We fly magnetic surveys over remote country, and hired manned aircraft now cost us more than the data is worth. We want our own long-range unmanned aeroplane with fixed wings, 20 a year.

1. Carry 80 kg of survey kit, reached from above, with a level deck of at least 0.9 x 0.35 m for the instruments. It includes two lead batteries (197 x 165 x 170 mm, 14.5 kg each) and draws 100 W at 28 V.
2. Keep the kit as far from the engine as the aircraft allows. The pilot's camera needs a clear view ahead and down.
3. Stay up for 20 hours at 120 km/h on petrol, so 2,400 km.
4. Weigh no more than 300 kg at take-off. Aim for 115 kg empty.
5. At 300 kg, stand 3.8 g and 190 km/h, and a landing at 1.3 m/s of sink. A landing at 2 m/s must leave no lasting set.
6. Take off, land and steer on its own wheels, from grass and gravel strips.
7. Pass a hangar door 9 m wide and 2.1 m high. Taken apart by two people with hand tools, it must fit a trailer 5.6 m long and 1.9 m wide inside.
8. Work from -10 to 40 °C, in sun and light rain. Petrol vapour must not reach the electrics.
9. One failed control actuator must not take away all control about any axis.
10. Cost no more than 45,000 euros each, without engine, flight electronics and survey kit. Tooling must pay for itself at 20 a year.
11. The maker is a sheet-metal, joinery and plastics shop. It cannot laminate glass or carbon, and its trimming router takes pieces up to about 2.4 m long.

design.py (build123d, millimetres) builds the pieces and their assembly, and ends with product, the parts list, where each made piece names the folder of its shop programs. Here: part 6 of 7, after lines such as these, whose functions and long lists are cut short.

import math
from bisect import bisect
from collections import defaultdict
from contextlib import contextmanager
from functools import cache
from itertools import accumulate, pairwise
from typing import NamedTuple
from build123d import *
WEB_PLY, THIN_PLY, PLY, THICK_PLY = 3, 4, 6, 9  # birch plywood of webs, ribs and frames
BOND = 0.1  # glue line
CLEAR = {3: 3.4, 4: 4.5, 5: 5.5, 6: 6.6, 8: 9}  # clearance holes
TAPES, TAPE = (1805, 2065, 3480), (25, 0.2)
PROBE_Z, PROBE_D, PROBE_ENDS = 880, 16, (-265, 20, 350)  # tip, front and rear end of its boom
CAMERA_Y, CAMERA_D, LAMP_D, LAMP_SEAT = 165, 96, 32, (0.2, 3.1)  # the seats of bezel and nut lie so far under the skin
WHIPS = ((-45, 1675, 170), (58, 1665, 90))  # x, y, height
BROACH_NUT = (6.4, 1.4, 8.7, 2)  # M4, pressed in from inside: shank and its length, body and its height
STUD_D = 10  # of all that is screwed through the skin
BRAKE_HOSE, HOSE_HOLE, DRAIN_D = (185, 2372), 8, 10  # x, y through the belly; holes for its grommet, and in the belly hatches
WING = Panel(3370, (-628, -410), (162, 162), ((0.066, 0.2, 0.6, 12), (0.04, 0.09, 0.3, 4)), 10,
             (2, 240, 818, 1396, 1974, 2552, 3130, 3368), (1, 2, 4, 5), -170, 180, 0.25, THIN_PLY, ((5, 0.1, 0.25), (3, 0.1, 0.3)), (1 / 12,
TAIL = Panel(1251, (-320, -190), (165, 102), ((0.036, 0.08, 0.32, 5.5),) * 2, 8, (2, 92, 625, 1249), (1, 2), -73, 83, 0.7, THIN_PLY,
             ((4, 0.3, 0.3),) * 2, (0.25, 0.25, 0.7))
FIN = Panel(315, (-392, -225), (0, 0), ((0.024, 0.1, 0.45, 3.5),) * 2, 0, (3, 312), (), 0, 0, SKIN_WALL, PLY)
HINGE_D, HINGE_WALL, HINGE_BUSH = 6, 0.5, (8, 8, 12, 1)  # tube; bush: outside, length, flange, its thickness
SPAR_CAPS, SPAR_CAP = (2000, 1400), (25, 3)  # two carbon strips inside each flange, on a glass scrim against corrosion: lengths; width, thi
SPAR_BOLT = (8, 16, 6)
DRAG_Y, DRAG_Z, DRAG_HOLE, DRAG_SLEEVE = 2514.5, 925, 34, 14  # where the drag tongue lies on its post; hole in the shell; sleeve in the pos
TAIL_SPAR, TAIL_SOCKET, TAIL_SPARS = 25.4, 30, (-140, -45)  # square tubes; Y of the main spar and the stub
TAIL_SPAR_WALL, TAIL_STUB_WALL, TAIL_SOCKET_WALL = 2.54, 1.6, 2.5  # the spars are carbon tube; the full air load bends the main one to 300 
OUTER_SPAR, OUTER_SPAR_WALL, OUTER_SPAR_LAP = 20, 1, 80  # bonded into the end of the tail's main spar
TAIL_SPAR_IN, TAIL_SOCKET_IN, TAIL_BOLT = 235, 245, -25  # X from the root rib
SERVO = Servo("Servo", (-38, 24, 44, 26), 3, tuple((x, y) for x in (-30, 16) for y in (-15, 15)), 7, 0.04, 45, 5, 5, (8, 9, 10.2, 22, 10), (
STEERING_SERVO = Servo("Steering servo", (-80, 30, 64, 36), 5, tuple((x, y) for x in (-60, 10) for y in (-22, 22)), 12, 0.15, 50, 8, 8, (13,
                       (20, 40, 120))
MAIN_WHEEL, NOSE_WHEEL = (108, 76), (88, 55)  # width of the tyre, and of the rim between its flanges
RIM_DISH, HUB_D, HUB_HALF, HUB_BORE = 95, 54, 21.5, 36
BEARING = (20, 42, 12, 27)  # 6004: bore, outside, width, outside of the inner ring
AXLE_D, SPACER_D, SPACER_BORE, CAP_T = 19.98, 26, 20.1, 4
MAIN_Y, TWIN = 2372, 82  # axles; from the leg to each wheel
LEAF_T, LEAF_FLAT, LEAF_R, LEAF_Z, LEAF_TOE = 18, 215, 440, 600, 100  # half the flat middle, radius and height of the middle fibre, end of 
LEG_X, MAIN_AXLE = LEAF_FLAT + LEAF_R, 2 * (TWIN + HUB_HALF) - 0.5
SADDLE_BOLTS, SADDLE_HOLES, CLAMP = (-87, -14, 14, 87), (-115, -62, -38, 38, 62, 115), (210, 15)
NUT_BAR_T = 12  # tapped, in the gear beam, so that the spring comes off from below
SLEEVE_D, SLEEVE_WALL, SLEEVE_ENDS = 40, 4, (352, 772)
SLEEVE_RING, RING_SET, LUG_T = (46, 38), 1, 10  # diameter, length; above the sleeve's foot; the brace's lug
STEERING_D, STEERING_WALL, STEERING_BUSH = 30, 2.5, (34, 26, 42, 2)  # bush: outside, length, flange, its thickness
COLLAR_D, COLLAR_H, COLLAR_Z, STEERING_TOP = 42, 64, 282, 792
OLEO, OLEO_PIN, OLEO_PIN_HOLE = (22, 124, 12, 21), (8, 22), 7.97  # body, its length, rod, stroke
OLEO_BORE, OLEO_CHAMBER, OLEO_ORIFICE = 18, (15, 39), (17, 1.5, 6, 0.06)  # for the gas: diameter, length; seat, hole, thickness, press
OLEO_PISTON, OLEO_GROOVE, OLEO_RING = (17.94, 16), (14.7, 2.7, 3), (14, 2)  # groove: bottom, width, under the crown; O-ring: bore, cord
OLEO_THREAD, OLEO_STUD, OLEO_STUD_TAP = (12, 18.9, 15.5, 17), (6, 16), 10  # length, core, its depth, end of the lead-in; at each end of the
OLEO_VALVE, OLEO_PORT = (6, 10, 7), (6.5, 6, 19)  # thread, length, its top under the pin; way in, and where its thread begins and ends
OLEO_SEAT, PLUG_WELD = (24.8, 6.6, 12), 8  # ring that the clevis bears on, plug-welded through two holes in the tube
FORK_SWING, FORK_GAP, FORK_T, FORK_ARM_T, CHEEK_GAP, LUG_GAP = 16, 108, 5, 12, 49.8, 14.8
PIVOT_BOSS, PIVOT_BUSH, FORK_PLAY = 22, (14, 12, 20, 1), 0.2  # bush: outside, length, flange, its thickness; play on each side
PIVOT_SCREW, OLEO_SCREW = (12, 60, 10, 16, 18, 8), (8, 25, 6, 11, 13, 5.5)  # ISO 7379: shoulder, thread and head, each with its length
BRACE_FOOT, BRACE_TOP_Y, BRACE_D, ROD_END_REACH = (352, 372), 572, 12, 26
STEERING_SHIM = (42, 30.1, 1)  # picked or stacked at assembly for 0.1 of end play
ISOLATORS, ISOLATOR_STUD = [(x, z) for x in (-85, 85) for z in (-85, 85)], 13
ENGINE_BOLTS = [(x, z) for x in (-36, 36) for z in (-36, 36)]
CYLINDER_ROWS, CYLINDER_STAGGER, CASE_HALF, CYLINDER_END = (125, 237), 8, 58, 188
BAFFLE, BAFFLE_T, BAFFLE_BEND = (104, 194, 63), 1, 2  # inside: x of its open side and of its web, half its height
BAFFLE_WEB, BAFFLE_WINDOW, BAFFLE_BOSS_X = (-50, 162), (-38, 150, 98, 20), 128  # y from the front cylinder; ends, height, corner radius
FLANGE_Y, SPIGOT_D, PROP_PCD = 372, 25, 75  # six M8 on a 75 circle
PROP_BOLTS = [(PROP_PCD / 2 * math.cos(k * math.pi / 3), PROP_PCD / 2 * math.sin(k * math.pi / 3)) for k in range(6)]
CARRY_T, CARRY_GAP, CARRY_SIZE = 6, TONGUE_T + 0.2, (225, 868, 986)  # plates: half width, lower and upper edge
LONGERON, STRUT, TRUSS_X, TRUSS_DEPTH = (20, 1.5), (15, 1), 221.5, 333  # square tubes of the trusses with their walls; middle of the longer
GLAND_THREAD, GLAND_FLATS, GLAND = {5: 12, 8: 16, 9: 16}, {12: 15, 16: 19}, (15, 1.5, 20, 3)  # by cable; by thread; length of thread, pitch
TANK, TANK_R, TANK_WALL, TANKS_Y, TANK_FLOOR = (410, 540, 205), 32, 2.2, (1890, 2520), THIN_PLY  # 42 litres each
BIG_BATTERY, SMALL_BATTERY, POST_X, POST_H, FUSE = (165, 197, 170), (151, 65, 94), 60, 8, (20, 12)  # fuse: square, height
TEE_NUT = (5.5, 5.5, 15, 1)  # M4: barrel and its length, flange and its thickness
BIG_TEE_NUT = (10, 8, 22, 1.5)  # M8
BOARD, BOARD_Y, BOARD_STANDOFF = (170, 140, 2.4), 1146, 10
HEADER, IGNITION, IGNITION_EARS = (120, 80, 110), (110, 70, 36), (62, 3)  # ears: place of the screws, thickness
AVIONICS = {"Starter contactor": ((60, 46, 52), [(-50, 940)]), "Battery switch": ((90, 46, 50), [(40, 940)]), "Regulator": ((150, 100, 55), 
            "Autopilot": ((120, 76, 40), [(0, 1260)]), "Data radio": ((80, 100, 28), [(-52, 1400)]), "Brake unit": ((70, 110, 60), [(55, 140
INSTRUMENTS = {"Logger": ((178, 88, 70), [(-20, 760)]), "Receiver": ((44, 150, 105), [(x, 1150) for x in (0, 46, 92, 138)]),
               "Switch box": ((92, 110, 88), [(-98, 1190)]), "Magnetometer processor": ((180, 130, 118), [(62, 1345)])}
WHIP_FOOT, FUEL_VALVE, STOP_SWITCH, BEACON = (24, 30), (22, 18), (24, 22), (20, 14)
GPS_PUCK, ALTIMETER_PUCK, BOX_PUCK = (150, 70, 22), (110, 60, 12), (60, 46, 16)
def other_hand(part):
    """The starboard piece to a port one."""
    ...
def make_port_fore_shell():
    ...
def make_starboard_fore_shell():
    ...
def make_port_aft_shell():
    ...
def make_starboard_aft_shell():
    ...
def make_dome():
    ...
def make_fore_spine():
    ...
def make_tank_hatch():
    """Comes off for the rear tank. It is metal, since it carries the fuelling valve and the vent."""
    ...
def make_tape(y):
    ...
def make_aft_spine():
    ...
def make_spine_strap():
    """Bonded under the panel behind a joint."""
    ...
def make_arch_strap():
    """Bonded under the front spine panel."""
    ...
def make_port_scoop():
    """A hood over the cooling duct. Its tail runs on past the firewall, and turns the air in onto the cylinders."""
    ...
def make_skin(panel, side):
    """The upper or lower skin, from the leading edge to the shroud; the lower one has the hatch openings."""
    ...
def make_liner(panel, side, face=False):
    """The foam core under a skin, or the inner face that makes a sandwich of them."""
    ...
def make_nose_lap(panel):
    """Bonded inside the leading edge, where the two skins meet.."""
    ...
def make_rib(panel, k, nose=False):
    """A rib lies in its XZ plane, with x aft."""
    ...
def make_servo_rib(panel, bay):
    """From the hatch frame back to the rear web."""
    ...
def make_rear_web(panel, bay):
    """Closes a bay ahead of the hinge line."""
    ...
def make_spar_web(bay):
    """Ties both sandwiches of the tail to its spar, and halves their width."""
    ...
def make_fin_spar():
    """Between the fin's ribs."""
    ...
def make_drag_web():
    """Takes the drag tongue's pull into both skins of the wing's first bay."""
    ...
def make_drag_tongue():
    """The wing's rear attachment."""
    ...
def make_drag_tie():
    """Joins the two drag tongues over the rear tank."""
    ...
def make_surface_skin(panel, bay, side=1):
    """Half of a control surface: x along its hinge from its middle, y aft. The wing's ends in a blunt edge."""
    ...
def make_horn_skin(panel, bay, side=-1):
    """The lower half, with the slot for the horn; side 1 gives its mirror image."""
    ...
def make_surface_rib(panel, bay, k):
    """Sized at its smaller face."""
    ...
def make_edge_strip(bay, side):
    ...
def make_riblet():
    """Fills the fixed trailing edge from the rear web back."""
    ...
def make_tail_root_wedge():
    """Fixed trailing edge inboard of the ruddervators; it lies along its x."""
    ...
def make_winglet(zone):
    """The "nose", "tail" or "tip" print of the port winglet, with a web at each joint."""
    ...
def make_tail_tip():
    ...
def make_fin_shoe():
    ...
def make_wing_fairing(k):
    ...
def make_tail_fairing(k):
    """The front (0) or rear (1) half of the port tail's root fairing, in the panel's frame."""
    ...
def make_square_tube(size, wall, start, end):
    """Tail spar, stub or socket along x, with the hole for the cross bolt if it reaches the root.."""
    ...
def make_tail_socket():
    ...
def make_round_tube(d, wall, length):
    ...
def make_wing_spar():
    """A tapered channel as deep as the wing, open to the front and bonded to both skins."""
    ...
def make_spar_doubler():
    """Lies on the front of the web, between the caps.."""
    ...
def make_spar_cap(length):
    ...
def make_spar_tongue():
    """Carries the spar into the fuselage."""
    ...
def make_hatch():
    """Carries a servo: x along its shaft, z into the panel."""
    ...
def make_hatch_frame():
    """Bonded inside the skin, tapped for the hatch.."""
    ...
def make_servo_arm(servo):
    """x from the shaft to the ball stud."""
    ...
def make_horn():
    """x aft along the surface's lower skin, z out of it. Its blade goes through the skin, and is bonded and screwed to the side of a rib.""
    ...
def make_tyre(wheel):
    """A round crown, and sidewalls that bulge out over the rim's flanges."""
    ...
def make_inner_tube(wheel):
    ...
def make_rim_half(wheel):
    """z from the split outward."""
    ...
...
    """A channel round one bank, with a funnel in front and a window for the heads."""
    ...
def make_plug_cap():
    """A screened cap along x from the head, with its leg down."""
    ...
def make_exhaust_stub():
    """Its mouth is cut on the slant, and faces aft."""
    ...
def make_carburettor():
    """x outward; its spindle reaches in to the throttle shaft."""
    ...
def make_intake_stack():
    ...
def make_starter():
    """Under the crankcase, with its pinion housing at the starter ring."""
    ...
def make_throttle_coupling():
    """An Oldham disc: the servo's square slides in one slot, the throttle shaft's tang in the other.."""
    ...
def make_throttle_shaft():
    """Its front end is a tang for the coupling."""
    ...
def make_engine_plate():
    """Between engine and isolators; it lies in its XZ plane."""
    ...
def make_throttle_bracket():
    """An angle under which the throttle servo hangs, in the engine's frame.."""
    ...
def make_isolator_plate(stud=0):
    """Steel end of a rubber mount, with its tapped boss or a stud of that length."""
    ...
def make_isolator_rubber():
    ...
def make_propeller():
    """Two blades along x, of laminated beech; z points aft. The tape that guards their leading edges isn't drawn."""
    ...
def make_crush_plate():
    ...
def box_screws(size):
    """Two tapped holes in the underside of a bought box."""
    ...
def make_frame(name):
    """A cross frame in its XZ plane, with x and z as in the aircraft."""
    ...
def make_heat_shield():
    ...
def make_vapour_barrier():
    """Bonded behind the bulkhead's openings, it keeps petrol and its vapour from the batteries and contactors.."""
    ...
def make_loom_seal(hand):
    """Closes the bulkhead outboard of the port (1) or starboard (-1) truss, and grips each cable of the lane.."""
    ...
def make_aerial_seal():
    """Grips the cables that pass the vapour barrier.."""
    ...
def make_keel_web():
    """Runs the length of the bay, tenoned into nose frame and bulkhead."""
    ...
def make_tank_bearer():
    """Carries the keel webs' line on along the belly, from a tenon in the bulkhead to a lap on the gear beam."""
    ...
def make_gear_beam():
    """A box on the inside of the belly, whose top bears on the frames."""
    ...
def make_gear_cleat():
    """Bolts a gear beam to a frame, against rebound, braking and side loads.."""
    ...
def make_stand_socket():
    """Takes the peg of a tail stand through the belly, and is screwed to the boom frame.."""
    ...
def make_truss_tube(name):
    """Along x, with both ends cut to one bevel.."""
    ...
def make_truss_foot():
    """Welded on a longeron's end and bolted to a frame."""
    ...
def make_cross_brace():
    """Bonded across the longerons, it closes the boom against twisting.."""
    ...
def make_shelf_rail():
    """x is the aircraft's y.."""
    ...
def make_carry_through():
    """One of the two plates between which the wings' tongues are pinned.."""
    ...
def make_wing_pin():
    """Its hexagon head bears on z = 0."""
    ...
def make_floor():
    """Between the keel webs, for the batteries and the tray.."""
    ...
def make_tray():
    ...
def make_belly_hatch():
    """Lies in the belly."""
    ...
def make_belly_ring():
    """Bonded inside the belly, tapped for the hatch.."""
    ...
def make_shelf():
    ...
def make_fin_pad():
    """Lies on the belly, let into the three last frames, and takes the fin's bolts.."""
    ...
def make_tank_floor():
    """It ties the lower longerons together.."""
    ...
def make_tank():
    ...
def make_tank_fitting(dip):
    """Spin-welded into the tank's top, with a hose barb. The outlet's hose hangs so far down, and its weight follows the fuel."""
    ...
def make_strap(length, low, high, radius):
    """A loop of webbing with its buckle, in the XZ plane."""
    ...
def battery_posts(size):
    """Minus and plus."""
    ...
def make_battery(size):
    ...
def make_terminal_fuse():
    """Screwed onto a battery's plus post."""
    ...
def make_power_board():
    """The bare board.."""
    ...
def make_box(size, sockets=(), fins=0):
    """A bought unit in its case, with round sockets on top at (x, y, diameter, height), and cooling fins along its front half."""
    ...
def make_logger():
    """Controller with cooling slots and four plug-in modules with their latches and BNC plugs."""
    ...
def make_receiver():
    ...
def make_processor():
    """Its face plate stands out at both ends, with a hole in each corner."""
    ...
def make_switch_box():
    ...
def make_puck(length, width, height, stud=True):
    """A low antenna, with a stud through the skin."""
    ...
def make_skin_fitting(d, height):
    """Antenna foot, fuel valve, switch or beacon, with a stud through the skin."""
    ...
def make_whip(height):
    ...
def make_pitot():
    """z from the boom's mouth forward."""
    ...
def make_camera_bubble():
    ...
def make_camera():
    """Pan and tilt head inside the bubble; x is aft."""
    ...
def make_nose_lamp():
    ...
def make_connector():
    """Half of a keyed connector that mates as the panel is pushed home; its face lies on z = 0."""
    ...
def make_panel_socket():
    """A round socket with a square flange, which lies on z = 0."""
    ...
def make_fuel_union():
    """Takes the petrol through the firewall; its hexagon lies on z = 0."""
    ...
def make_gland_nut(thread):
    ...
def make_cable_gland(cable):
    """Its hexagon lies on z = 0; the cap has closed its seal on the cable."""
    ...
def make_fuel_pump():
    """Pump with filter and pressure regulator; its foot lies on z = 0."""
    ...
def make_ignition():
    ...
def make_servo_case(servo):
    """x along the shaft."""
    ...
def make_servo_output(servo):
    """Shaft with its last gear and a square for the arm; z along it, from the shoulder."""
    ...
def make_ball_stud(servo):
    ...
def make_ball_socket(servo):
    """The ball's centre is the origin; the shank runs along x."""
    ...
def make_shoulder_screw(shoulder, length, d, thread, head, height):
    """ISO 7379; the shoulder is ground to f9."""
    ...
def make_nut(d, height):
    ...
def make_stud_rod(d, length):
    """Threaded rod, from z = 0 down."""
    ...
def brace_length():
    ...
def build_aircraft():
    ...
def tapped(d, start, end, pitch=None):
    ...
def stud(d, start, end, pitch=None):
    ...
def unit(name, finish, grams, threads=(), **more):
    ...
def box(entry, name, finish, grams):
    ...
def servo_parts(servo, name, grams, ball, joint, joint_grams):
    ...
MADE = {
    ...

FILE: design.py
    ("plywood", "birch"): ["Nose frame", "Fore bay frame", "Aft bay frame", "Bulkhead", "Main frame", "Tank frame", "Boom frame", "Fore tail frame",
        "Tail tie frame", "Aft tail frame", "Firewall", "Keel web", "Tank bearer", "Floor", "Avionics tray", "Shelf", "Tank floor", "Fin pad",
        "Wing rib 1", "Wing rib 2", "Wing rib 3", "Wing rib 4", "Wing rib 5", "Wing rib 6", "Wing rib 7", "Wing rib 8", "Tail rib 1", "Tail rib 2",
        "Tail rib 3", "Tail rib 4", "Fin root rib", "Fin tip rib", "Short wing web", "Long wing web", "Tail web 1", "Tail web 2", "Tail web 3",
        "Wing surface rib", "Inner ruddervator root rib", "Inner ruddervator middle rib", "Inner ruddervator tip rib", "Inner ruddervator servo rib",
        "Outer ruddervator root rib", "Outer ruddervator middle rib", "Outer ruddervator tip rib", "Outer ruddervator servo rib",
        "Inner flap servo rib", "Outer flap servo rib", "Inner aileron servo rib", "Outer aileron servo rib", "Nose rib 2", "Nose rib 3", "Nose rib 4",
        "Nose rib 5", "Nose rib 6", "Nose rib 7", "Nose rib 8", "Drag web", "Fin spar", "Brace keel", "Inner tail spar web",
        "Outer tail spar web"],
    ("spruce", "spruce"): ["Shelf rail"],
    ("beech", "walnut"): ["Propeller"],
    ("HDPE", "white plastic"): ["Fuel tank"],
    ("FR4", "green"): ["Power board"],
    ("aluminium 7075-T6", "aluminium"): ["Port wing spar", "Starboard wing spar", "Port spar tongue", "Starboard spar tongue", "Carry-through plate",
        "Main spring", "Engine plate", "Nose axle", "Main axle", "Saddle", "Nut bar", "Drag tongue", "Cross brace",
        "Spar doubler", "Oleo head"],
    ("alloy steel 42CrMo4", "blackened steel"): ["Wing pin", "Oleo body"],
    ("alloy steel 42CrMo4", "chrome"): ["Steering tube"],
    ("steel C45", "chrome"): ["Oleo rod"],
    ("free-cutting steel 11SMnPb30", "steel"): ["Oleo orifice"],
    ("phosphor bronze", "bronze"): ["Oleo piston", "Oleo gland", "Oleo eye"],
    ("structural steel S355", "chrome"): ["Steering collar", "Pivot arm", "Pivot boss", "Oleo seat"],
    ("stainless steel 420", "stainless steel"): ["Brake disc"],
    ("aluminium 6061-T6", "aluminium"): ["Gear beam", "Tail socket", "Horn", "Gear cleat", "Stand socket", "Carry-through spacer", "Belly ring", "Strut sleeve", "Sleeve ring", "Brace lug",
        "Lower longeron", "Upper longeron", "Probe boom", "Tail stub", "Hatch frame", "Servo arm", "Spring clamp", "Rim half", "Nose rim half",
        "Leg spacer", "Fork spacer", "Bearing spacer", "Axle cap", "Strut clamp", "Tiller", "Brace", "Brace bracket", "Brace pad", "Throttle bracket",
        "Crush plate", "Long diagonal", "Middle diagonal", "Short diagonal", "Steep diagonal", "Nose tie", "Truss post", "Drag post", "Drag sleeve", "Truss foot", "Drag tie",
        "Port nose lap", "Starboard nose lap", "Disc carrier", "Steering servo arm"],
    ("aluminium 5052-H32", "white paint"): ["Servo hatch", "Belly hatch"],
    ("stainless steel 304", "stainless steel"): ["Wing hinge tube", "Tail hinge tube", "Fork crown", "Fork cheek", "Fork leg", "Oleo lug", "Heat shield"],
}
FASTENERS = {"Cap screw": "ISO4762", "Button screw": "ISO7380", "Nut": "ISO4032", "Thin nut": "ISO4035", "Lock nut": "ISO10511", "Pushrod": "ROD", "Stud": "ROD"}
ENGINE_UNIT = "flat four two-stroke petrol aero motor 550 cc, 37 kW at 7500 rpm, with generator 28 V 1200 W and starter 12 V 300 W"
SERVO_UNIT = "brushless servo actuator 28 V 3 A, steel gears 300:1, 6 N m rated, 12 N m peak, 150 deg/s, magnetic encoder, RS-485"
JOINT_UNIT = "angle joint DIN 71802, ball 8, M5"
STEERING_UNIT = "brushless servo actuator 28 V 6 A, steel gears 400:1, 20 N m rated, 40 N m peak, 120 deg/s, magnetic encoder, RS-485"
STEERING_JOINT_UNIT = "angle joint DIN 71802, ball 13, M8"
ISOLATOR_UNIT = "engine mount 40 x 30, chloroprene 60 Shore A, M8 stud and tapped M8"
TYRE_UNIT = "pneumatic tyre 10.5 x 4.25-4 with inner tube, 265 x 108, 160 kg"
NOSE_TYRE_UNIT = "pneumatic tyre 4.10/3.50-4 with inner tube, 265 x 88, 135 kg"
SKIN_STUD = [stud(STUD_D, (0, 0, 0), (0, 0, -14))]
BOUGHT = {
    "Crankcase": unit(ENGINE_UNIT, "dark grey paint", 6000, [tapped(8, (x, 0, z), (x, 18, z)) for x, z in ENGINE_BOLTS]),
    "Crankshaft": unit(ENGINE_UNIT, "steel", 4600, [tapped(8, (x, FLANGE_Y, z), (x, FLANGE_Y - 18, z)) for x, z in PROP_BOLTS]),
    "Cylinder": unit(ENGINE_UNIT, "black paint", 1300,
                     [tapped(5, *((BAFFLE_BOSS_X - CASE_HALF, 0, side * z) for z in (BAFFLE[2], BAFFLE[2] - 12))) for side in (1, -1)]),
    "Plug cap": unit("screened spark plug cap, 90 degrees, 5 kilohms", "nickel", 70),
    "Exhaust stub": unit(ENGINE_UNIT, "blackened steel", 150),
    "Carburettor": unit(ENGINE_UNIT, "aluminium", 260),
    "Intake stack": unit(ENGINE_UNIT, "dark grey paint", 45),
    "Starter": unit(ENGINE_UNIT, "black paint", 1500),
    "Throttle shaft": unit(ENGINE_UNIT, "steel", 100),
    "Isolator plate": unit(ISOLATOR_UNIT, "zinc steel", 22, [tapped(8, (0, 0, 0), (0, 0, 10))]),
    "Isolator foot": unit(ISOLATOR_UNIT, "zinc steel", 30, [stud(8, (0, 0, 0), (0, 0, -ISOLATOR_STUD))]),
    "Isolator rubber": unit(ISOLATOR_UNIT, "black rubber", 37, material="rubber"),
    "Ignition unit": unit("potted four-cylinder CDI ignition unit 28 V 1.5 A", "black paint", 380),
    "Header tank": unit("air-trap header tank 1 litre with felt pickup and two push-lock barbs", "white plastic", 140,
                        [tapped(4, (x, y, 0), (x, y, 10)) for x, y in box_screws(HEADER)]),
    "Fuel union": unit("stainless bulkhead union M10 with a push-lock barb inside and a twin one outside", "stainless steel", 24, [stud(STUD_D, (0, 0, 0), (0, 0, -18))]),
    "Fuel pump": unit("petrol pump 28 V 1 A, 30 L/h, with filter, regulator and push-lock barbs", "aluminium", 320),
    "Tank outlet": unit("spin-weld tank fitting with 6 mm push-lock barb and weighted pickup hose", "black plastic", 40, material="HDPE"),
    "Tank filler": unit("spin-weld tank fitting with 6 mm push-lock barb", "black plastic", 6, material="HDPE"),
    "Tank strap": unit("cam-buckle strap 25 x 1600", "black fabric", 60, material="polyester webbing", flexible=True),
    "Big battery strap": unit("cam-buckle strap 25 x 800", "black fabric", 35, material="polyester webbing", flexible=True),
    "Small battery strap": unit("cam-buckle strap 25 x 600", "black fabric", 30, material="polyester webbing", flexible=True),
    "Survey battery": unit("sealed lead battery 12 V 45 Ah, 197 x 165 x 170", "black plastic", 14500, [tapped(6, (x, y, z), (x, y, z - 10)) for x, y, z in battery_posts(BIG_BATTERY)]),
    "Survey fuse": unit("battery terminal fuse 15 A 58 V", "red plastic", 20),
    "Flight battery": unit("LiFePO4 battery 25.6 V 5 Ah, 50 A, with protection and thermistor, 151 x 65 x 94", "black plastic", 1200, [tapped(6, (x, y, z), (x, y, z - 10)) for x, y, z in battery_posts(SMALL_BATTERY)]),
    "Flight fuse": unit("battery terminal fuse 50 A 58 V", "red plastic", 20),
    "Starter battery": unit("LiFePO4 starter battery 12.8 V 4 Ah, 200 A, with protection and thermistor, 151 x 65 x 94", "black plastic", 700, [tapped(6, (x, y, z), (x, y, z - 10)) for x, y, z in battery_posts(SMALL_BATTERY)]),
    "Starter fuse": unit("battery terminal fuse 60 A 58 V", "red plastic", 20),
    "Long spar cap": unit("pultruded carbon strip 25 x 3 x 2000", "black plastic", 234, material="carbon fibre"),
    "Short spar cap": unit("pultruded carbon strip 25 x 3 x 1400", "black plastic", 163, material="carbon fibre"),
    "Tail spar": unit("roll-wrapped carbon square tube 25.4 x 2.54 (1 x 0.1 in), cut to 864 and cross-drilled", "black plastic", 305, material="carbon fibre"),
    "Outer tail spar": unit("roll-wrapped carbon square tube 20 x 1, cut to 706", "black plastic", 82, material="carbon fibre"),
    "Spine tape": unit("self-adhesive sealing tape 25 x 0.2", "#2c4a9e plastic", 4, material="polyurethane film", flexible=True),
    "Fore spine tape": unit("self-adhesive sealing tape 25 x 0.2", "#2c4a9e plastic", 4, material="polyurethane film", flexible=True),
    **servo_parts(SERVO, SERVO_UNIT, (250, 25), "Ball", JOINT_UNIT, (5, 10)),
    **servo_parts(STEERING_SERVO, STEERING_UNIT, (620, 70), "Steering ball", STEERING_JOINT_UNIT, (19, 34)),
    "Hinge bush": unit("flanged composite bush 6 x 8 x 8, flange 12", "tin-plated steel", 1.8),
    "Steering bush": unit("flanged composite bush 30 x 34 x 26, flange 42", "tin-plated steel", 46),
    "Pivot bush": unit("flanged composite bush 12 x 14 x 12, flange 20", "tin-plated steel", 5),
    "Pivot screw": unit("shoulder screw ISO 7379, 12 x 60, M10", "blackened steel", 76, [stud(10, (0, 0, -PIVOT_SCREW[1]), (0, 0, -PIVOT_SCREW[1] - PIVOT_SCREW[3]))]),

    "Oleo screw": unit("shoulder screw ISO 7379, 8 x 25, M6", "blackened steel", 17, [stud(6, (0, 0, -OLEO_SCREW[1]), (0, 0, -OLEO_SCREW[1] - OLEO_SCREW[3]))]),
    "Steering shim": unit("shim ring DIN 988, 30 x 42 x 1", "steel", 5),
    "Oleo seal": {"bought": "ORING 14x2", "finish": "black rubber", "material": "rubber NBR"},
    "Oleo valve": unit("gas spring filling valve M6 x 10, self-sealing", "brass", 2, [stud(OLEO_VALVE[0], (0, 0, 0), (0, 0, -OLEO_VALVE[1]))]),
    "Rod end": unit("PTFE-lined stainless rod end, M6 stud, 6 eye", "zinc steel", 19, [stud(6, (0, 0, 14), (0, 0, ROD_END_REACH + 10))]),
    "Tyre": unit(TYRE_UNIT, "black rubber", 1000, material="rubber"),
    "Nose tyre": unit(NOSE_TYRE_UNIT, "black rubber", 850, material="rubber"),
    "Inner tube": unit(TYRE_UNIT, "black rubber", 220, material="butyl rubber", flexible=True),
    "Nose inner tube": unit(NOSE_TYRE_UNIT, "black rubber", 190, material="butyl rubber", flexible=True),
    "Bearing outer ring": {"bought": "BEARING 6004"},
    "Bearing inner ring": {"bought": "BEARING 6004"},
    "Brake caliper": unit("two-piston hydraulic brake caliper for a 150 disc, 60 N m", "black paint", 160),
    "Board standoff": unit("brass board pillar M3 x 10, tapped through", "brass", 1.7, [tapped(3, (0, 0, 0), (0, 0, BOARD_STANDOFF))]),
    "Starter contactor": box(AVIONICS["Starter contactor"], "starter contactor 12 V 100 A", "black plastic", 220),
    "Battery switch": box(AVIONICS["Battery switch"], "two-pole latching battery contactor 2 x 100 A, with 24 V 1 A set and reset coils that cut themselves off", "black plastic", 240),
    "Regulator": box(AVIONICS["Regulator"], "three-phase rectifier-regulator 28 V 1200 W with 14 V charging output", "aluminium", 850),
    "Autopilot": box(AVIONICS["Autopilot"], "autopilot with GNSS, inertial and air data sensors, six RS-485 ports, 28 V 6 W", "dark grey paint", 280),
    "Data radio": box(AVIONICS["Data radio"], "data radio 900 MHz with video transmitter, 28 V 20 W", "aluminium", 260),
    "Brake unit": box(AVIONICS["Brake unit"], "electric brake master cylinder 28 V 2 A, two outlets", "black paint", 520),
    "Logger": box(INSTRUMENTS["Logger"], "four-slot data logger with modules, 28 V 20 W", "#4b535c paint", 1300),
    "Receiver": box(INSTRUMENTS["Receiver"], "magnetometer counter 28 V 8 W", "light grey paint", 750),
    "Switch box": box(INSTRUMENTS["Switch box"], "instrument switch box 28 V 10 A with charger", "aluminium", 800),
    "Magnetometer processor": box(INSTRUMENTS["Magnetometer processor"], "aeromagnetic compensator 28 V 40 W", "#e08a1e paint", 2600),
    "Survey antenna": unit("self-adhesive GNSS patch antenna", "black plastic", 60),
    "GPS antenna": unit("aircraft GNSS antenna with M10 stud", "white plastic", 190, SKIN_STUD),
    "Altimeter": unit("radar altimeter 24 GHz, 28 V 3 W, with M10 stud", "white plastic", 110, SKIN_STUD),
    "Fuel vent": unit("bulkhead roll-over tank vent M10 with push-lock barbs for tank and overflow", "red paint", 20, SKIN_STUD),
    "Fuel valve": unit("bulkhead fuelling and shut-off valve M10 with two push-lock barbs", "red paint", 25, SKIN_STUD),
    "Stop switch": unit("sealed two-pole key switch M10 (off, on, run), 28 V 2 A", "red plastic", 22, SKIN_STUD),
    "Beacon": unit("LED beacon 28 V 3 W with M10 stud", "red plastic", 20, SKIN_STUD),
    "Long whip foot": unit("dipole whip antenna 900 MHz with M10 foot", "white plastic", 35, SKIN_STUD),
    "Short whip foot": unit("dipole whip antenna 1.4 GHz with M10 foot", "white plastic", 35, SKIN_STUD),
    "Long whip": unit("dipole whip antenna 900 MHz with M10 foot", "black rubber", 18),
    "Short whip": unit("dipole whip antenna 1.4 GHz with M10 foot", "black rubber", 12),
    "Pitot probe": unit("pitot-static probe 12 x 285", "white paint", 85),
    "Camera bubble": unit("pan and tilt dome camera 28 V 8 W", "clear", 90),
    "Camera": unit("pan and tilt dome camera 28 V 8 W", "black plastic", 260),
    "Nose lamp": unit("panel-mount LED landing lamp M32, 28 V 10 W", "dark grey paint", 70, [stud(LAMP_D, (0, 0, 0), (0, 0, -45))]),
    "Lamp nut": unit("knurled ring nut M32 x 1.5", "black plastic", 3, [tapped(LAMP_D, (0, 0, 0), (0, 0, 5))]),
    "Connector half": unit("keyed blind-mating connector, 16 mm, eight poles of 13 A", "black plastic", 14),
    "Panel socket": unit("round bayonet socket, 16 mm, square flange 30, with its plug", "dark grey paint", 22),
    "Grommet 8": unit("rubber cable grommet, bore 5, for a hole of 8", "black rubber", 0.3, material="rubber"),
    "Grommet 10": unit("NBR hose grommet, bore 6.4, for a hole of 10", "black rubber", 0.5, material="rubber"),
    **{f"Cable gland {cable}": unit(f"brass cable gland EN 62444 M{thread} x 1.5, long thread, silicone seal for a cable of {cable}", "nickel", 1.4 * thread,
                                    [stud(thread, (0, 0, 0), (0, 0, -GLAND[0]), GLAND[1])]) for cable, thread in GLAND_THREAD.items()},
    **{f"Gland nut M{thread}": unit(f"brass gland nut M{thread} x 1.5", "nickel", thread / 5, [tapped(thread, (0, 0, 0), (0, 0, GLAND[3]), GLAND[1])])
       for thread in GLAND_FLATS},
    "Spar bolt": unit("aircraft socket-head bolt M8 x 16 with a plain shank of 6, 1100 MPa", "zinc steel", 12, [stud(8, (0, 0, -SPAR_BOLT[2]), (0, 0, -SPAR_BOLT[1]))]),
    "Washer M8": {"bought": "ISO7089 M8"},
    "Large washer M5": unit("large or penny washer ISO7093 M5, 15 x 1.2, zinc steel", "zinc steel", 1.5),
    "Large washer M6": unit("large or penny washer ISO7093 M6, 18 x 1.6, zinc steel", "zinc steel", 2.8),
    "Lock washer M8": unit("wedge-locking washer pair DIN 25201 M8, 13.5 x 2.5", "zinc steel", 1.5),
    "Tee nut": unit("pronged tee nut M4, barrel 5.5, flange 15", "zinc steel", 1.8, [tapped(4, (0, 0, -TEE_NUT[1]), (0, 0, TEE_NUT[3]))]),
    "Big tee nut": unit("pronged tee nut M8, barrel 10, flange 22", "zinc steel", 7, [tapped(8, (0, 0, -BIG_TEE_NUT[1]), (0, 0, BIG_TEE_NUT[3]))]),
    "Pin washer": unit("heavy washer DIN 7349 M12, 30 x 6", "zinc steel", 27),
    "Saddle washer": unit("heavy washer DIN 7349 M8, 21 x 4", "zinc steel", 9),
    "Washer M6": {"bought": "ISO7089 M6"},
    "Washer M10": {"bought": "ISO7089 M10"},
    "Carry-through dowel": {"bought": "ISO2338 8x32"},
    "Broach nut": unit("knurled broaching nut M4 for plastic sheet, hole 6.4", "zinc steel", 0.9, [tapped(4, (0, 0, -BROACH_NUT[1]), (0, 0, BROACH_NUT[3]))]),
    "Oleo pin": unit("hardened dowel pin ISO 8734, 8 x 22", "steel", 8.5),
    "Shelf screw": {"bought": "TAPPING 3.5x19"},
}


if __name__ == "__main__":
    bench = build_aircraft()
    places = bench.places
    assembly = Compound(children=[
        *[at * make_frame("nose") for at in places["Nose frame"]],  # Nose frame
        *[at * make_port_fore_shell() for at in places["Port fore shell"]],  # Port fore shell
        *[at * make_starboard_fore_shell() for at in places["Starboard fore shell"]],  # Starboard fore shell
        *[at * make_port_aft_shell() for at in places["Port aft shell"]],  # Port aft shell
        *[at * make_starboard_aft_shell() for at in places["Starboard aft shell"]],  # Starboard aft shell
        *[at * make_dome() for at in places["Dome"]],  # Dome
        *[at * make_fore_spine() for at in places["Fore spine"]],  # Fore spine
        *[at * make_aft_spine() for at in places["Aft spine"]],  # Aft spine
        *[at * make_tank_hatch() for at in places["Tank hatch"]],  # Tank hatch
        *[at * make_skin(TAIL, 1) for at in places["Port upper tail skin"]],  # Port upper tail skin
        *[at * other_hand(make_skin(TAIL, 1)) for at in places["Starboard upper tail skin"]],  # Starboard upper tail skin
        *[at * make_skin(TAIL, -1) for at in places["Port lower tail skin"]],  # Port lower tail skin
        *[at * other_hand(make_skin(TAIL, -1)) for at in places["Starboard lower tail skin"]],  # Starboard lower tail skin
        *[at * make_skin(FIN, 1) for at in places["Port fin skin"]],  # Port fin skin
        *[at * make_skin(FIN, -1) for at in places["Starboard fin skin"]],  # Starboard fin skin
        *[at * make_surface_skin(WING, 1) for at in places["Wing surface skin"]],  # Wing surface skin
        *[at * make_horn_skin(WING, 1) for at in places["Wing surface lower skin"]],  # Wing surface lower skin
        *[at * make_horn_skin(TAIL, 1, -1) for at in places["Port inner ruddervator lower skin"]],  # Port inner ruddervator lower skin
        *[at * make_horn_skin(TAIL, 1, 1) for at in places["Starboard inner ruddervator lower skin"]],  # Starboard inner ruddervator lower skin
        *[at * make_horn_skin(TAIL, 2, -1) for at in places["Port outer ruddervator lower skin"]],  # Port outer ruddervator lower skin
        *[at * make_horn_skin(TAIL, 2, 1) for at in places["Starboard outer ruddervator lower skin"]],  # Starboard outer ruddervator lower skin
        *[at * make_surface_skin(TAIL, 1, 1) for at in places["Inner ruddervator skin A"]],  # Inner ruddervator skin A
        *[at * make_surface_skin(TAIL, 1, -1) for at in places["Inner ruddervator skin B"]],  # Inner ruddervator skin B
        *[at * make_surface_skin(TAIL, 2, 1) for at in places["Outer ruddervator skin A"]],  # Outer ruddervator skin A
        *[at * make_surface_skin(TAIL, 2, -1) for at in places["Outer ruddervator skin B"]],  # Outer ruddervator skin B
        *[at * make_belly_hatch() for at in places["Belly hatch"]],  # Belly hatch
        *[at * make_skin(WING, 1) for at in places["Port upper wing skin"]],  # Port upper wing skin
        *[at * other_hand(make_skin(WING, 1)) for at in places["Starboard upper wing skin"]],  # Starboard upper wing skin
        *[at * make_skin(WING, -1) for at in places["Port lower wing skin"]],  # Port lower wing skin
        *[at * other_hand(make_skin(WING, -1)) for at in places["Starboard lower wing skin"]],  # Starboard lower wing skin
        *[at * make_edge_strip(0, 1) for at in places["Short upper edge strip"]],  # Short upper edge strip
        *[at * make_edge_strip(0, -1) for at in places["Short lower edge strip"]],  # Short lower edge strip
        *[at * make_edge_strip(3, 1) for at in places["Long upper edge strip"]],  # Long upper edge strip
        *[at * make_edge_strip(3, -1) for at in places["Long lower edge strip"]],  # Long lower edge strip
        *[at * make_riblet() for at in places["Riblet"]],  # Riblet
        *[at * make_liner(WING, 1) for at in places["Port wing liner"]],  # Port wing liner
        *[at * other_hand(make_liner(WING, 1)) for at in places["Starboard wing liner"]],  # Starboard wing liner
        *[at * make_liner(WING, 1, face=True) for at in places["Port upper wing face"]],  # Port upper wing face
        *[at * other_hand(make_liner(WING, 1, face=True)) for at in places["Starboard upper wing face"]],  # Starboard upper wing face
        *[at * make_liner(WING, -1) for at in places["Port lower wing liner"]],  # Port lower wing liner
        *[at * other_hand(make_liner(WING, -1)) for at in places["Starboard lower wing liner"]],  # Starboard lower wing liner
        *[at * make_liner(WING, -1, face=True) for at in places["Port lower wing face"]],  # Port lower wing face
        *[at * other_hand(make_liner(WING, -1, face=True)) for at in places["Starboard lower wing face"]],  # Starboard lower wing face
        *[at * make_liner(TAIL, 1) for at in places["Port upper tail liner"]],  # Port upper tail liner
        *[at * other_hand(make_liner(TAIL, 1)) for at in places["Starboard upper tail liner"]],  # Starboard upper tail liner
        *[at * make_liner(TAIL, 1, face=True) for at in places["Port upper tail face"]],  # Port upper tail face
        *[at * other_hand(make_liner(TAIL, 1, face=True)) for at in places["Starboard upper tail face"]],  # Starboard upper tail face
        *[at * make_liner(TAIL, -1) for at in places["Port lower tail liner"]],  # Port lower tail liner
        *[at * other_hand(make_liner(TAIL, -1)) for at in places["Starboard lower tail liner"]],  # Starboard lower tail liner
        *[at * make_liner(TAIL, -1, face=True) for at in places["Port lower tail face"]],  # Port lower tail face
        *[at * other_hand(make_liner(TAIL, -1, face=True)) for at in places["Starboard lower tail face"]],  # Starboard lower tail face
        *[at * make_nose_lap(WING) for at in places["Port nose lap"]],  # Port nose lap
        *[at * other_hand(make_nose_lap(WING)) for at in places["Starboard nose lap"]],  # Starboard nose lap
        *[at * make_nose_lap(TAIL) for at in places["Port tail nose lap"]],  # Port tail nose lap
        *[at * other_hand(make_nose_lap(TAIL)) for at in places["Starboard tail nose lap"]],  # Starboard tail nose lap
        *[at * make_spar_web(1) for at in places["Inner tail spar web"]],  # Inner tail spar web
        *[at * make_spar_web(2) for at in places["Outer tail spar web"]],  # Outer tail spar web
        *[at * make_spar_doubler() for at in places["Spar doubler"]],  # Spar doubler
        *[at * make_winglet("nose") for at in places["Port winglet nose"]],  # Port winglet nose
        *[at * other_hand(make_winglet("nose")) for at in places["Starboard winglet nose"]],  # Starboard winglet nose
        *[at * make_winglet("tail") for at in places["Port winglet tail"]],  # Port winglet tail
        *[at * other_hand(make_winglet("tail")) for at in places["Starboard winglet tail"]],  # Starboard winglet tail
        *[at * make_winglet("tip") for at in places["Port winglet tip"]],  # Port winglet tip
        *[at * other_hand(make_winglet("tip")) for at in places["Starboard winglet tip"]],  # Starboard winglet tip
        *[at * make_wing_fairing(0) for at in places["Port front wing fairing"]],  # Port front wing fairing
        *[at * other_hand(make_wing_fairing(0)) for at in places["Starboard front wing fairing"]],  # Starboard front wing fairing
        *[at * make_wing_fairing(1) for at in places["Port middle wing fairing"]],  # Port middle wing fairing
        *[at * other_hand(make_wing_fairing(1)) for at in places["Starboard middle wing fairing"]],  # Starboard middle wing fairing
        *[at * make_wing_fairing(2) for at in places["Port rear wing fairing"]],  # Port rear wing fairing
        *[at * other_hand(make_wing_fairing(2)) for at in places["Starboard rear wing fairing"]],  # Starboard rear wing fairing
        *[at * make_tail_fairing(0) for at in places["Port front tail fairing"]],  # Port front tail fairing
        *[at * other_hand(make_tail_fairing(0)) for at in places["Starboard front tail fairing"]],  # Starboard front tail fairing
        *[at * make_tail_fairing(1) for at in places["Port rear tail fairing"]],  # Port rear tail fairing
        *[at * other_hand(make_tail_fairing(1)) for at in places["Starboard rear tail fairing"]],  # Starboard rear tail fairing
        *[at * make_port_scoop() for at in places["Port scoop"]],  # Port scoop
        *[at * other_hand(make_port_scoop()) for at in places["Starboard scoop"]],  # Starboard scoop
        *[at * make_tail_tip() for at in places["Tail tip"]],  # Tail tip
        *[at * make_tail_root_wedge() for at in places["Tail root wedge"]],  # Tail root wedge
        *[at * make_fin_shoe() for at in places["Fin shoe"]],  # Fin shoe
        *[at * make_spine_strap() for at in places["Spine strap"]],  # Spine strap
        *[at * make_arch_strap() for at in places["Arch strap"]],  # Arch strap
        *[at * make_frame("fore bay") for at in places["Fore bay frame"]],  # Fore bay frame
        *[at * make_frame("aft bay") for at in places["Aft bay frame"]],  # Aft bay frame
        *[at * make_frame("bulkhead") for at in places["Bulkhead"]],  # Bulkhead
        *[at * make_frame("main") for at in places["Main frame"]],  # Main frame
        *[at * make_frame("tank") for at in places["Tank frame"]],  # Tank frame
        *[at * make_frame("boom") for at in places["Boom frame"]],  # Boom frame
        *[at * make_frame("fore tail") for at in places["Fore tail frame"]],  # Fore tail frame
        *[at * make_frame("tail tie") for at in places["Tail tie frame"]],  # Tail tie frame
        *[at * make_frame("aft tail") for at in places["Aft tail frame"]],  # Aft tail frame
        *[at * make_frame("firewall") for at in places["Firewall"]],  # Firewall
        *[at * make_keel_web() for at in places["Keel web"]],  # Keel web
        *[at * make_tank_bearer() for at in places["Tank bearer"]],  # Tank bearer
        *[at * make_floor() for at in places["Floor"]],  # Floor
        *[at * make_tray() for at in places["Avionics tray"]],  # Avionics tray
        *[at * make_shelf() for at in places["Shelf"]],  # Shelf
        *[at * make_tank_floor() for at in places["Tank floor"]],  # Tank floor
        *[at * make_fin_pad() for at in places["Fin pad"]],  # Fin pad
        *[at * make_rib(WING, 0) for at in places["Wing rib 1"]],  # Wing rib 1
        *[at * make_rib(WING, 1) for at in places["Wing rib 2"]],  # Wing rib 2
        *[at * make_rib(WING, 2) for at in places["Wing rib 3"]],  # Wing rib 3
        *[at * make_rib(WING, 3) for at in places["Wing rib 4"]],  # Wing rib 4
        *[at * make_rib(WING, 4) for at in places["Wing rib 5"]],  # Wing rib 5
        *[at * make_rib(WING, 5) for at in places["Wing rib 6"]],  # Wing rib 6
        *[at * make_rib(WING, 6) for at in places["Wing rib 7"]],  # Wing rib 7
        *[at * make_rib(WING, 7) for at in places["Wing rib 8"]],  # Wing rib 8
        *[at * make_rib(WING, 1, nose=True) for at in places["Nose rib 2"]],  # Nose rib 2
        *[at * make_rib(WING, 2, nose=True) for at in places["Nose rib 3"]],  # Nose rib 3
        *[at * make_rib(WING, 3, nose=True) for at in places["Nose rib 4"]],  # Nose rib 4
        *[at * make_rib(WING, 4, nose=True) for at in places["Nose rib 5"]],  # Nose rib 5
        *[at * make_rib(WING, 5, nose=True) for at in places["Nose rib 6"]],  # Nose rib 6
        *[at * make_rib(WING, 6, nose=True) for at in places["Nose rib 7"]],  # Nose rib 7
        *[at * make_rib(WING, 7, nose=True) for at in places["Nose rib 8"]],  # Nose rib 8
        *[at * make_drag_web() for at in places["Drag web"]],  # Drag web
        *[at * make_fin_spar() for at in places["Fin spar"]],  # Fin spar
        *[at * make_brace_keel() for at in places["Brace keel"]],  # Brace keel
        *[at * make_rib(TAIL, 0) for at in places["Tail rib 1"]],  # Tail rib 1
        *[at * make_rib(TAIL, 1) for at in places["Tail rib 2"]],  # Tail rib 2
        *[at * make_rib(TAIL, 2) for at in places["Tail rib 3"]],  # Tail rib 3
        *[at * make_rib(TAIL, 3) for at in places["Tail rib 4"]],  # Tail rib 4
        *[at * make_rib(FIN, 0) for at in places["Fin root rib"]],  # Fin root rib
        *[at * make_rib(FIN, 1) for at in places["Fin tip rib"]],  # Fin tip rib
        *[at * make_rear_web(WING, 0) for at in places["Short wing web"]],  # Short wing web
        *[at * make_rear_web(WING, 1) for at in places["Long wing web"]],  # Long wing web
        *[at * make_rear_web(TAIL, 0) for at in places["Tail web 1"]],  # Tail web 1
        *[at * make_rear_web(TAIL, 1) for at in places["Tail web 2"]],  # Tail web 2
        *[at * make_rear_web(TAIL, 2) for at in places["Tail web 3"]],  # Tail web 3
        *[at * make_surface_rib(WING, 1, 0) for at in places["Wing surface rib"]],  # Wing surface rib
        *[at * make_surface_rib(TAIL, 1, 0) for at in places["Inner ruddervator root rib"]],  # Inner ruddervator root rib
        *[at * make_surface_rib(TAIL, 1, 1) for at in places["Inner ruddervator middle rib"]],  # Inner ruddervator middle rib
        *[at * make_surface_rib(TAIL, 1, 2) for at in places["Inner ruddervator tip rib"]],  # Inner ruddervator tip rib
        *[at * make_servo_rib(TAIL, 1) for at in places["Inner ruddervator servo rib"]],  # Inner ruddervator servo rib
        *[at * make_surface_rib(TAIL, 2, 0) for at in places["Outer ruddervator root rib"]],  # Outer ruddervator root rib
        *[at * make_surface_rib(TAIL, 2, 1) for at in places["Outer ruddervator middle rib"]],  # Outer ruddervator middle rib
        *[at * make_surface_rib(TAIL, 2, 2) for at in places["Outer ruddervator tip rib"]],  # Outer ruddervator tip rib
        *[at * make_servo_rib(TAIL, 2) for at in places["Outer ruddervator servo rib"]],  # Outer ruddervator servo rib
        *[at * make_servo_rib(WING, 1) for at in places["Inner flap servo rib"]],  # Inner flap servo rib
        *[at * make_servo_rib(WING, 2) for at in places["Outer flap servo rib"]],  # Outer flap servo rib
        *[at * make_servo_rib(WING, 4) for at in places["Inner aileron servo rib"]],  # Inner aileron servo rib
        *[at * make_servo_rib(WING, 5) for at in places["Outer aileron servo rib"]],  # Outer aileron servo rib
        *[at * make_shelf_rail() for at in places["Shelf rail"]],  # Shelf rail
        *[at * make_propeller() for at in places["Propeller"]],  # Propeller
        *[at * make_tank() for at in places["Fuel tank"]],  # Fuel tank
        *[at * make_power_board() for at in places["Power board"]],  # Power board
        *[at * make_wing_spar() for at in places["Port wing spar"]],  # Port wing spar
        *[at * other_hand(make_wing_spar()) for at in places["Starboard wing spar"]],  # Starboard wing spar
        *[at * make_spar_tongue() for at in places["Port spar tongue"]],  # Port spar tongue
        *[at * other_hand(make_spar_tongue()) for at in places["Starboard spar tongue"]],  # Starboard spar tongue
        *[at * make_drag_tongue() for at in places["Drag tongue"]],  # Drag tongue
        *[at * make_drag_tie() for at in places["Drag tie"]],  # Drag tie
        *[at * make_carry_through() for at in places["Carry-through plate"]],  # Carry-through plate
        *[at * make_main_spring() for at in places["Main spring"]],  # Main spring
        *[at * make_engine_plate() for at in places["Engine plate"]],  # Engine plate
        *[at * make_tapped_rod(AXLE_D, FORK_GAP, 8, 20) for at in places["Nose axle"]],  # Nose axle
        *[at * make_gear_beam() for at in places["Gear beam"]],  # Gear beam
        *[at * make_gear_cleat() for at in places["Gear cleat"]],  # Gear cleat
        *[at * make_stand_socket() for at in places["Stand socket"]],  # Stand socket
        *[at * make_vapour_barrier() for at in places["Vapour barrier"]],  # Vapour barrier
        *[at * make_aerial_seal() for at in places["Aerial seal"]],  # Aerial seal
        *[at * make_loom_seal(1) for at in places["Port loom seal"]],  # Port loom seal
        *[at * make_loom_seal(-1) for at in places["Starboard loom seal"]],  # Starboard loom seal
        *[at * make_saddle() for at in places["Saddle"]],  # Saddle
        *[at * make_clamp_bar(NUT_BAR_T, 8) for at in places["Nut bar"]],  # Nut bar
        *[at * make_tail_socket() for at in places["Tail socket"]],  # Tail socket
        *[at * make_square_tube(TAIL_SPAR, TAIL_SPAR_WALL, -TAIL_SPAR_IN, TAIL.ribs[2] + TAIL.rib) for at in places["Tail spar"]],  # Tail spar
        *[at * make_square_tube(OUTER_SPAR, OUTER_SPAR_WALL, TAIL.ribs[2] - OUTER_SPAR_LAP, TAIL.length) for at in places["Outer tail spar"]],  # Outer tail spar
        *[at * make_tapped_rod(AXLE_D, MAIN_AXLE, 8, 20) for at in places["Main axle"]],  # Main axle
        *[at * make_wing_pin() for at in places["Wing pin"]],  # Wing pin
        *[at * make_steering_tube() for at in places["Steering tube"]],  # Steering tube
        *[at * make_ring(*OLEO_SEAT, 0.5) for at in places["Oleo seat"]],  # Oleo seat
        *[at * make_oleo_head() for at in places["Oleo head"]],  # Oleo head
        *[at * make_ring(COLLAR_D, STEERING_D + 0.2, COLLAR_H, 0.5) for at in places["Steering collar"]],  # Steering collar
        *[at * make_pivot_arm() for at in places["Pivot arm"]],  # Pivot arm
        *[at * make_ring(PIVOT_BOSS, PIVOT_BUSH[0], pivot_boss_length(), 0.5) for at in places["Pivot boss"]],  # Pivot boss
        *[at * make_horn() for at in places["Horn"]],  # Horn
        *[at * make_ring(16, CLEAR[6], CARRY_GAP, 0.3) for at in places["Carry-through spacer"]],  # Carry-through spacer
        *[at * make_belly_ring() for at in places["Belly ring"]],  # Belly ring
        *[at * make_sleeve() for at in places["Strut sleeve"]],  # Strut sleeve
        *[at * make_ring(SLEEVE_RING[0], SLEEVE_D + 0.2, SLEEVE_RING[1], 0.5) for at in places["Sleeve ring"]],  # Sleeve ring
        *[at * make_brace_lug() for at in places["Brace lug"]],  # Brace lug
        *[at * make_truss_tube("Lower longeron") for at in places["Lower longeron"]],  # Lower longeron
        *[at * make_truss_tube("Upper longeron") for at in places["Upper longeron"]],  # Upper longeron
        *[at * make_truss_tube("Long diagonal") for at in places["Long diagonal"]],  # Long diagonal
        *[at * make_truss_tube("Middle diagonal") for at in places["Middle diagonal"]],  # Middle diagonal
        *[at * make_truss_tube("Short diagonal") for at in places["Short diagonal"]],  # Short diagonal
        *[at * make_truss_tube("Steep diagonal") for at in places["Steep diagonal"]],  # Steep diagonal
        *[at * make_truss_tube("Nose tie") for at in places["Nose tie"]],  # Nose tie
        *[at * make_truss_tube("Truss post") for at in places["Truss post"]],  # Truss post
        *[at * make_truss_tube("Drag post") for at in places["Drag post"]],  # Drag post
        *[at * make_ring(DRAG_SLEEVE - BOND, 8.2, LONGERON[0], 0.3) for at in places["Drag sleeve"]],  # Drag sleeve
        *[at * make_truss_foot() for at in places["Truss foot"]],  # Truss foot
        *[at * make_cross_brace() for at in places["Cross brace"]],  # Cross brace
        *[at * make_round_tube(PROBE_D, 2, PROBE_ENDS[2] - PROBE_ENDS[1]) for at in places["Probe boom"]],  # Probe boom
        *[at * make_square_tube(TAIL_SPAR, TAIL_STUB_WALL, -TAIL_SPAR_IN, TAIL.ribs[1] + TAIL.rib) for at in places["Tail stub"]],  # Tail stub
        *[at * make_hatch_frame() for at in places["Hatch frame"]],  # Hatch frame
        *[at * make_servo_arm(SERVO) for at in places["Servo arm"]],  # Servo arm
        *[at * make_servo_arm(STEERING_SERVO) for at in places["Steering servo arm"]],  # Steering servo arm
        *[at * make_clamp_bar(CLAMP[1], CLEAR[8]) for at in places["Spring clamp"]],  # Spring clamp
        *[at * make_rim_half(MAIN_WHEEL) for at in places["Rim half"]],  # Rim half
        *[at * make_rim_half(NOSE_WHEEL) for at in places["Nose rim half"]],  # Nose rim half
        *[at * make_ring(SPACER_D, SPACER_BORE, TWIN - HUB_HALF - LEAF_T / 2, 0.3) for at in places["Leg spacer"]],  # Leg spacer
        *[at * make_ring(SPACER_D, SPACER_BORE, FORK_GAP / 2 - HUB_HALF, 0.3) for at in places["Fork spacer"]],  # Fork spacer
        *[at * make_ring(SPACER_D, SPACER_BORE, 2 * (HUB_HALF - BEARING[2]), 0.3) for at in places["Bearing spacer"]],  # Bearing spacer
        *[at * make_ring(SPACER_D, 8.5, CAP_T, 0.3) for at in places["Axle cap"]],  # Axle cap
        *[at * make_strut_clamp() for at in places["Strut clamp"]],  # Strut clamp
        *[at * make_tiller() for at in places["Tiller"]],  # Tiller
        *[at * make_tapped_rod(BRACE_D, brace_length(), 6, 14) for at in places["Brace"]],  # Brace
        *[at * make_brace_bracket() for at in places["Brace bracket"]],  # Brace bracket
        *[at * make_brace_pad() for at in places["Brace pad"]],  # Brace pad
        *[at * make_throttle_bracket() for at in places["Throttle bracket"]],  # Throttle bracket
        *[at * make_throttle_coupling() for at in places["Throttle coupling"]],  # Throttle coupling
        *[at * make_crush_plate() for at in places["Crush plate"]],  # Crush plate
        *[at * make_hatch() for at in places["Servo hatch"]],  # Servo hatch
        *[at * make_heat_shield() for at in places["Heat shield"]],  # Heat shield
        *[at * make_round_tube(HINGE_D, HINGE_WALL, WING.length - 0.5) for at in places["Wing hinge tube"]],  # Wing hinge tube
        *[at * make_round_tube(HINGE_D, HINGE_WALL, TAIL.length - 0.5) for at in places["Tail hinge tube"]],  # Tail hinge tube
        *[at * make_brake_disc() for at in places["Brake disc"]],  # Brake disc
        *[at * make_disc_carrier() for at in places["Disc carrier"]],  # Disc carrier
        *[at * make_fork_crown() for at in places["Fork crown"]],  # Fork crown
        *[at * make_fork_cheek() for at in places["Fork cheek"]],  # Fork cheek
        *[at * make_oleo_lug() for at in places["Oleo lug"]],  # Oleo lug
        *[at * make_fork_leg() for at in places["Fork leg"]],  # Fork leg
        *[at * make_crankcase() for at in places["Crankcase"]],  # Crankcase
        *[at * make_crankshaft() for at in places["Crankshaft"]],  # Crankshaft
        *[at * make_cylinder() for at in places["Cylinder"]],  # Cylinder
        *[at * make_cooling_baffle() for at in places["Cooling baffle"]],  # Cooling baffle
        *[at * make_plug_cap() for at in places["Plug cap"]],  # Plug cap
        *[at * make_exhaust_stub() for at in places["Exhaust stub"]],  # Exhaust stub
        *[at * make_carburettor() for at in places["Carburettor"]],  # Carburettor
        *[at * make_intake_stack() for at in places["Intake stack"]],  # Intake stack
        *[at * make_starter() for at in places["Starter"]],  # Starter
        *[at * make_throttle_shaft() for at in places["Throttle shaft"]],  # Throttle shaft
        *[at * make_isolator_plate() for at in places["Isolator plate"]],  # Isolator plate
        *[at * make_isolator_plate(ISOLATOR_STUD) for at in places["Isolator foot"]],  # Isolator foot
        *[at * make_isolator_rubber() for at in places["Isolator rubber"]],  # Isolator rubber
        *[at * make_ignition() for at in places["Ignition unit"]],  # Ignition unit
        *[at * make_fuel_pump() for at in places["Fuel pump"]],  # Fuel pump
        *[at * make_box(HEADER) for at in places["Header tank"]],  # Header tank
        *[at * make_fuel_union() for at in places["Fuel union"]],  # Fuel union
        *[at * make_tank_fitting(TANK[2] - 10) for at in places["Tank outlet"]],  # Tank outlet
        *[at * make_tank_fitting(10) for at in places["Tank filler"]],  # Tank filler
        *[at * make_strap(TANK[1], -TANK_FLOOR, TANK[2], TANK_R) for at in places["Tank strap"]],  # Tank strap

        *[at * make_strap(BIG_BATTERY[0], -PLY, BIG_BATTERY[2], 2) for at in places["Big battery strap"]],  # Big battery strap
        *[at * make_strap(SMALL_BATTERY[0], -PLY, SMALL_BATTERY[2], 2) for at in places["Small battery strap"]],  # Small battery strap
        *[at * make_battery(BIG_BATTERY) for at in places["Survey battery"]],  # Survey battery
        *[at * make_terminal_fuse() for at in places["Survey fuse"]],  # Survey fuse
        *[at * make_battery(SMALL_BATTERY) for at in places["Flight battery"]],  # Flight battery
        *[at * make_terminal_fuse() for at in places["Flight fuse"]],  # Flight fuse
        *[at * make_battery(SMALL_BATTERY) for at in places["Starter battery"]],  # Starter battery
        *[at * make_terminal_fuse() for at in places["Starter fuse"]],  # Starter fuse
        *[at * make_spar_cap(SPAR_CAPS[0]) for at in places["Long spar cap"]],  # Long spar cap
        *[at * make_spar_cap(SPAR_CAPS[1]) for at in places["Short spar cap"]],  # Short spar cap
        *[at * make_tape(TAPES[0]) for at in places["Fore spine tape"]],  # Fore spine tape
        *[at * make_tape(TAPES[1]) for at in places["Spine tape"]],  # Spine tape
        *[at * make_servo_case(SERVO) for at in places["Servo case"]],  # Servo case
        *[at * make_servo_case(STEERING_SERVO) for at in places["Steering servo case"]],  # Steering servo case
        *[at * make_servo_output(SERVO) for at in places["Servo output"]],  # Servo output
        *[at * make_servo_output(STEERING_SERVO) for at in places["Steering servo output"]],  # Steering servo output
        *[at * make_ball_stud(SERVO) for at in places["Ball stud"]],  # Ball stud
        *[at * make_ball_stud(STEERING_SERVO) for at in places["Steering ball stud"]],  # Steering ball stud
        *[at * make_ball_socket(SERVO) for at in places["Ball socket"]],  # Ball socket
        *[at * make_ball_socket(STEERING_SERVO) for at in places["Steering ball socket"]],  # Steering ball socket
        *[at * make_flanged_bush(HINGE_D, *HINGE_BUSH) for at in places["Hinge bush"]],  # Hinge bush
        *[at * make_flanged_bush(STEERING_D, *STEERING_BUSH) for at in places["Steering bush"]],  # Steering bush
        *[at * make_flanged_bush(PIVOT_SCREW[0], *PIVOT_BUSH) for at in places["Pivot bush"]],  # Pivot bush
        *[at * make_shoulder_screw(*PIVOT_SCREW) for at in places["Pivot screw"]],  # Pivot screw
        *[at * make_shoulder_screw(*OLEO_SCREW) for at in places["Oleo screw"]],  # Oleo screw
        *[at * make_ring(*STEERING_SHIM) for at in places["Steering shim"]],  # Steering shim
        *[at * make_oleo_body() for at in places["Oleo body"]],  # Oleo body
        *[at * make_tapped_rod(OLEO[2], oleo_rod_length(), OLEO_STUD[0], OLEO_STUD_TAP) for at in places["Oleo rod"]],  # Oleo rod
        *[at * make_oleo_piston() for at in places["Oleo piston"]],  # Oleo piston
        *[at * make_oleo_gland() for at in places["Oleo gland"]],  # Oleo gland
        *[at * make_ring(OLEO_ORIFICE[0] + OLEO_ORIFICE[3], *OLEO_ORIFICE[1:3]) for at in places["Oleo orifice"]],  # Oleo orifice
        *[at * make_oleo_eye() for at in places["Oleo eye"]],  # Oleo eye
        *[at * make_o_ring(*OLEO_RING) for at in places["Oleo seal"]],  # Oleo seal
        *[at * make_filling_valve() for at in places["Oleo valve"]],  # Oleo valve
        *[at * make_stud_rod(*OLEO_STUD) for at in places["Stud M6x16"]],  # Stud M6x16
        *[at * make_rod_end() for at in places["Rod end"]],  # Rod end
        *[at * make_tyre(MAIN_WHEEL) for at in places["Tyre"]],  # Tyre
        *[at * make_tyre(NOSE_WHEEL) for at in places["Nose tyre"]],  # Nose tyre
        *[at * make_inner_tube(MAIN_WHEEL) for at in places["Inner tube"]],  # Inner tube
        *[at * make_inner_tube(NOSE_WHEEL) for at in places["Nose inner tube"]],  # Nose inner tube
        *[at * make_ring(BEARING[1], BEARING[3], BEARING[2]) for at in places["Bearing outer ring"]],  # Bearing outer ring
        *[at * make_ring(BEARING[3], BEARING[0], BEARING[2]) for at in places["Bearing inner ring"]],  # Bearing inner ring
        *[at * make_caliper() for at in places["Brake caliper"]],  # Brake caliper
        *[at * make_nut(3, BOARD_STANDOFF) for at in places["Board standoff"]],  # Board standoff
        *[at * make_box(AVIONICS["Starter contactor"][0], ((-16, 0, 8, 10), (16, 0, 8, 10))) for at in places["Starter contactor"]],  # Starter contactor
        *[at * make_box(AVIONICS["Battery switch"][0], tuple((x, y, 8, 10) for x in (-28, 28) for y in (-12, 12))) for at in places["Battery switch"]],  # Battery switch
        *[at * make_box(AVIONICS["Regulator"][0], fins=12) for at in places["Regulator"]],  # Regulator
        *[at * make_box(AVIONICS["Autopilot"][0]) for at in places["Autopilot"]],  # Autopilot
        *[at * make_box(AVIONICS["Data radio"][0]) for at in places["Data radio"]],  # Data radio
        *[at * make_box(AVIONICS["Brake unit"][0]) for at in places["Brake unit"]],  # Brake unit
        *[at * make_logger() for at in places["Logger"]],  # Logger
        *[at * make_receiver() for at in places["Receiver"]],  # Receiver
        *[at * make_switch_box() for at in places["Switch box"]],  # Switch box
        *[at * make_processor() for at in places["Magnetometer processor"]],  # Magnetometer processor
        *[at * make_puck(*BOX_PUCK, stud=False) for at in places["Survey antenna"]],  # Survey antenna
        *[at * make_puck(*GPS_PUCK) for at in places["GPS antenna"]],  # GPS antenna
        *[at * make_puck(*ALTIMETER_PUCK) for at in places["Altimeter"]],  # Altimeter
        *[at * make_skin_fitting(*FUEL_VALVE) for at in places["Fuel vent"]],  # Fuel vent
        *[at * make_skin_fitting(*FUEL_VALVE) for at in places["Fuel valve"]],  # Fuel valve
        *[at * make_skin_fitting(*STOP_SWITCH) for at in places["Stop switch"]],  # Stop switch
        *[at * make_skin_fitting(*BEACON) for at in places["Beacon"]],  # Beacon
        *[at * make_skin_fitting(*WHIP_FOOT) for at in places["Long whip foot"]],  # Long whip foot
        *[at * make_skin_fitting(*WHIP_FOOT) for at in places["Short whip foot"]],  # Short whip foot
        *[at * make_whip(WHIPS[0][2]) for at in places["Long whip"]],  # Long whip
        *[at * make_whip(WHIPS[1][2]) for at in places["Short whip"]],  # Short whip
        *[at * make_pitot() for at in places["Pitot probe"]],  # Pitot probe
        *[at * make_camera_bubble() for at in places["Camera bubble"]],  # Camera bubble
        *[at * make_camera() for at in places["Camera"]],  # Camera
        *[at * make_nose_lamp() for at in places["Nose lamp"]],  # Nose lamp
        *[at * make_ring(LAMP_D + 6, LAMP_D, 5) for at in places["Lamp nut"]],  # Lamp nut
        *[at * make_connector() for at in places["Connector half"]],  # Connector half
        *[at * make_panel_socket() for at in places["Panel socket"]],  # Panel socket
        *[at * make_flanged_bush(5.2, 8, 7, 12, 2) for at in places["Grommet 8"]],  # Grommet 8
        *[at * make_flanged_bush(6.4, DRAIN_D, 7, 15, 2) for at in places["Grommet 10"]],  # Grommet 10
        *[at * make_cable_gland(5) for at in places["Cable gland 5"]],  # Cable gland 5
        *[at * make_cable_gland(8) for at in places["Cable gland 8"]],  # Cable gland 8
        *[at * make_cable_gland(9) for at in places["Cable gland 9"]],  # Cable gland 9
        *[at * make_gland_nut(12) for at in places["Gland nut M12"]],  # Gland nut M12
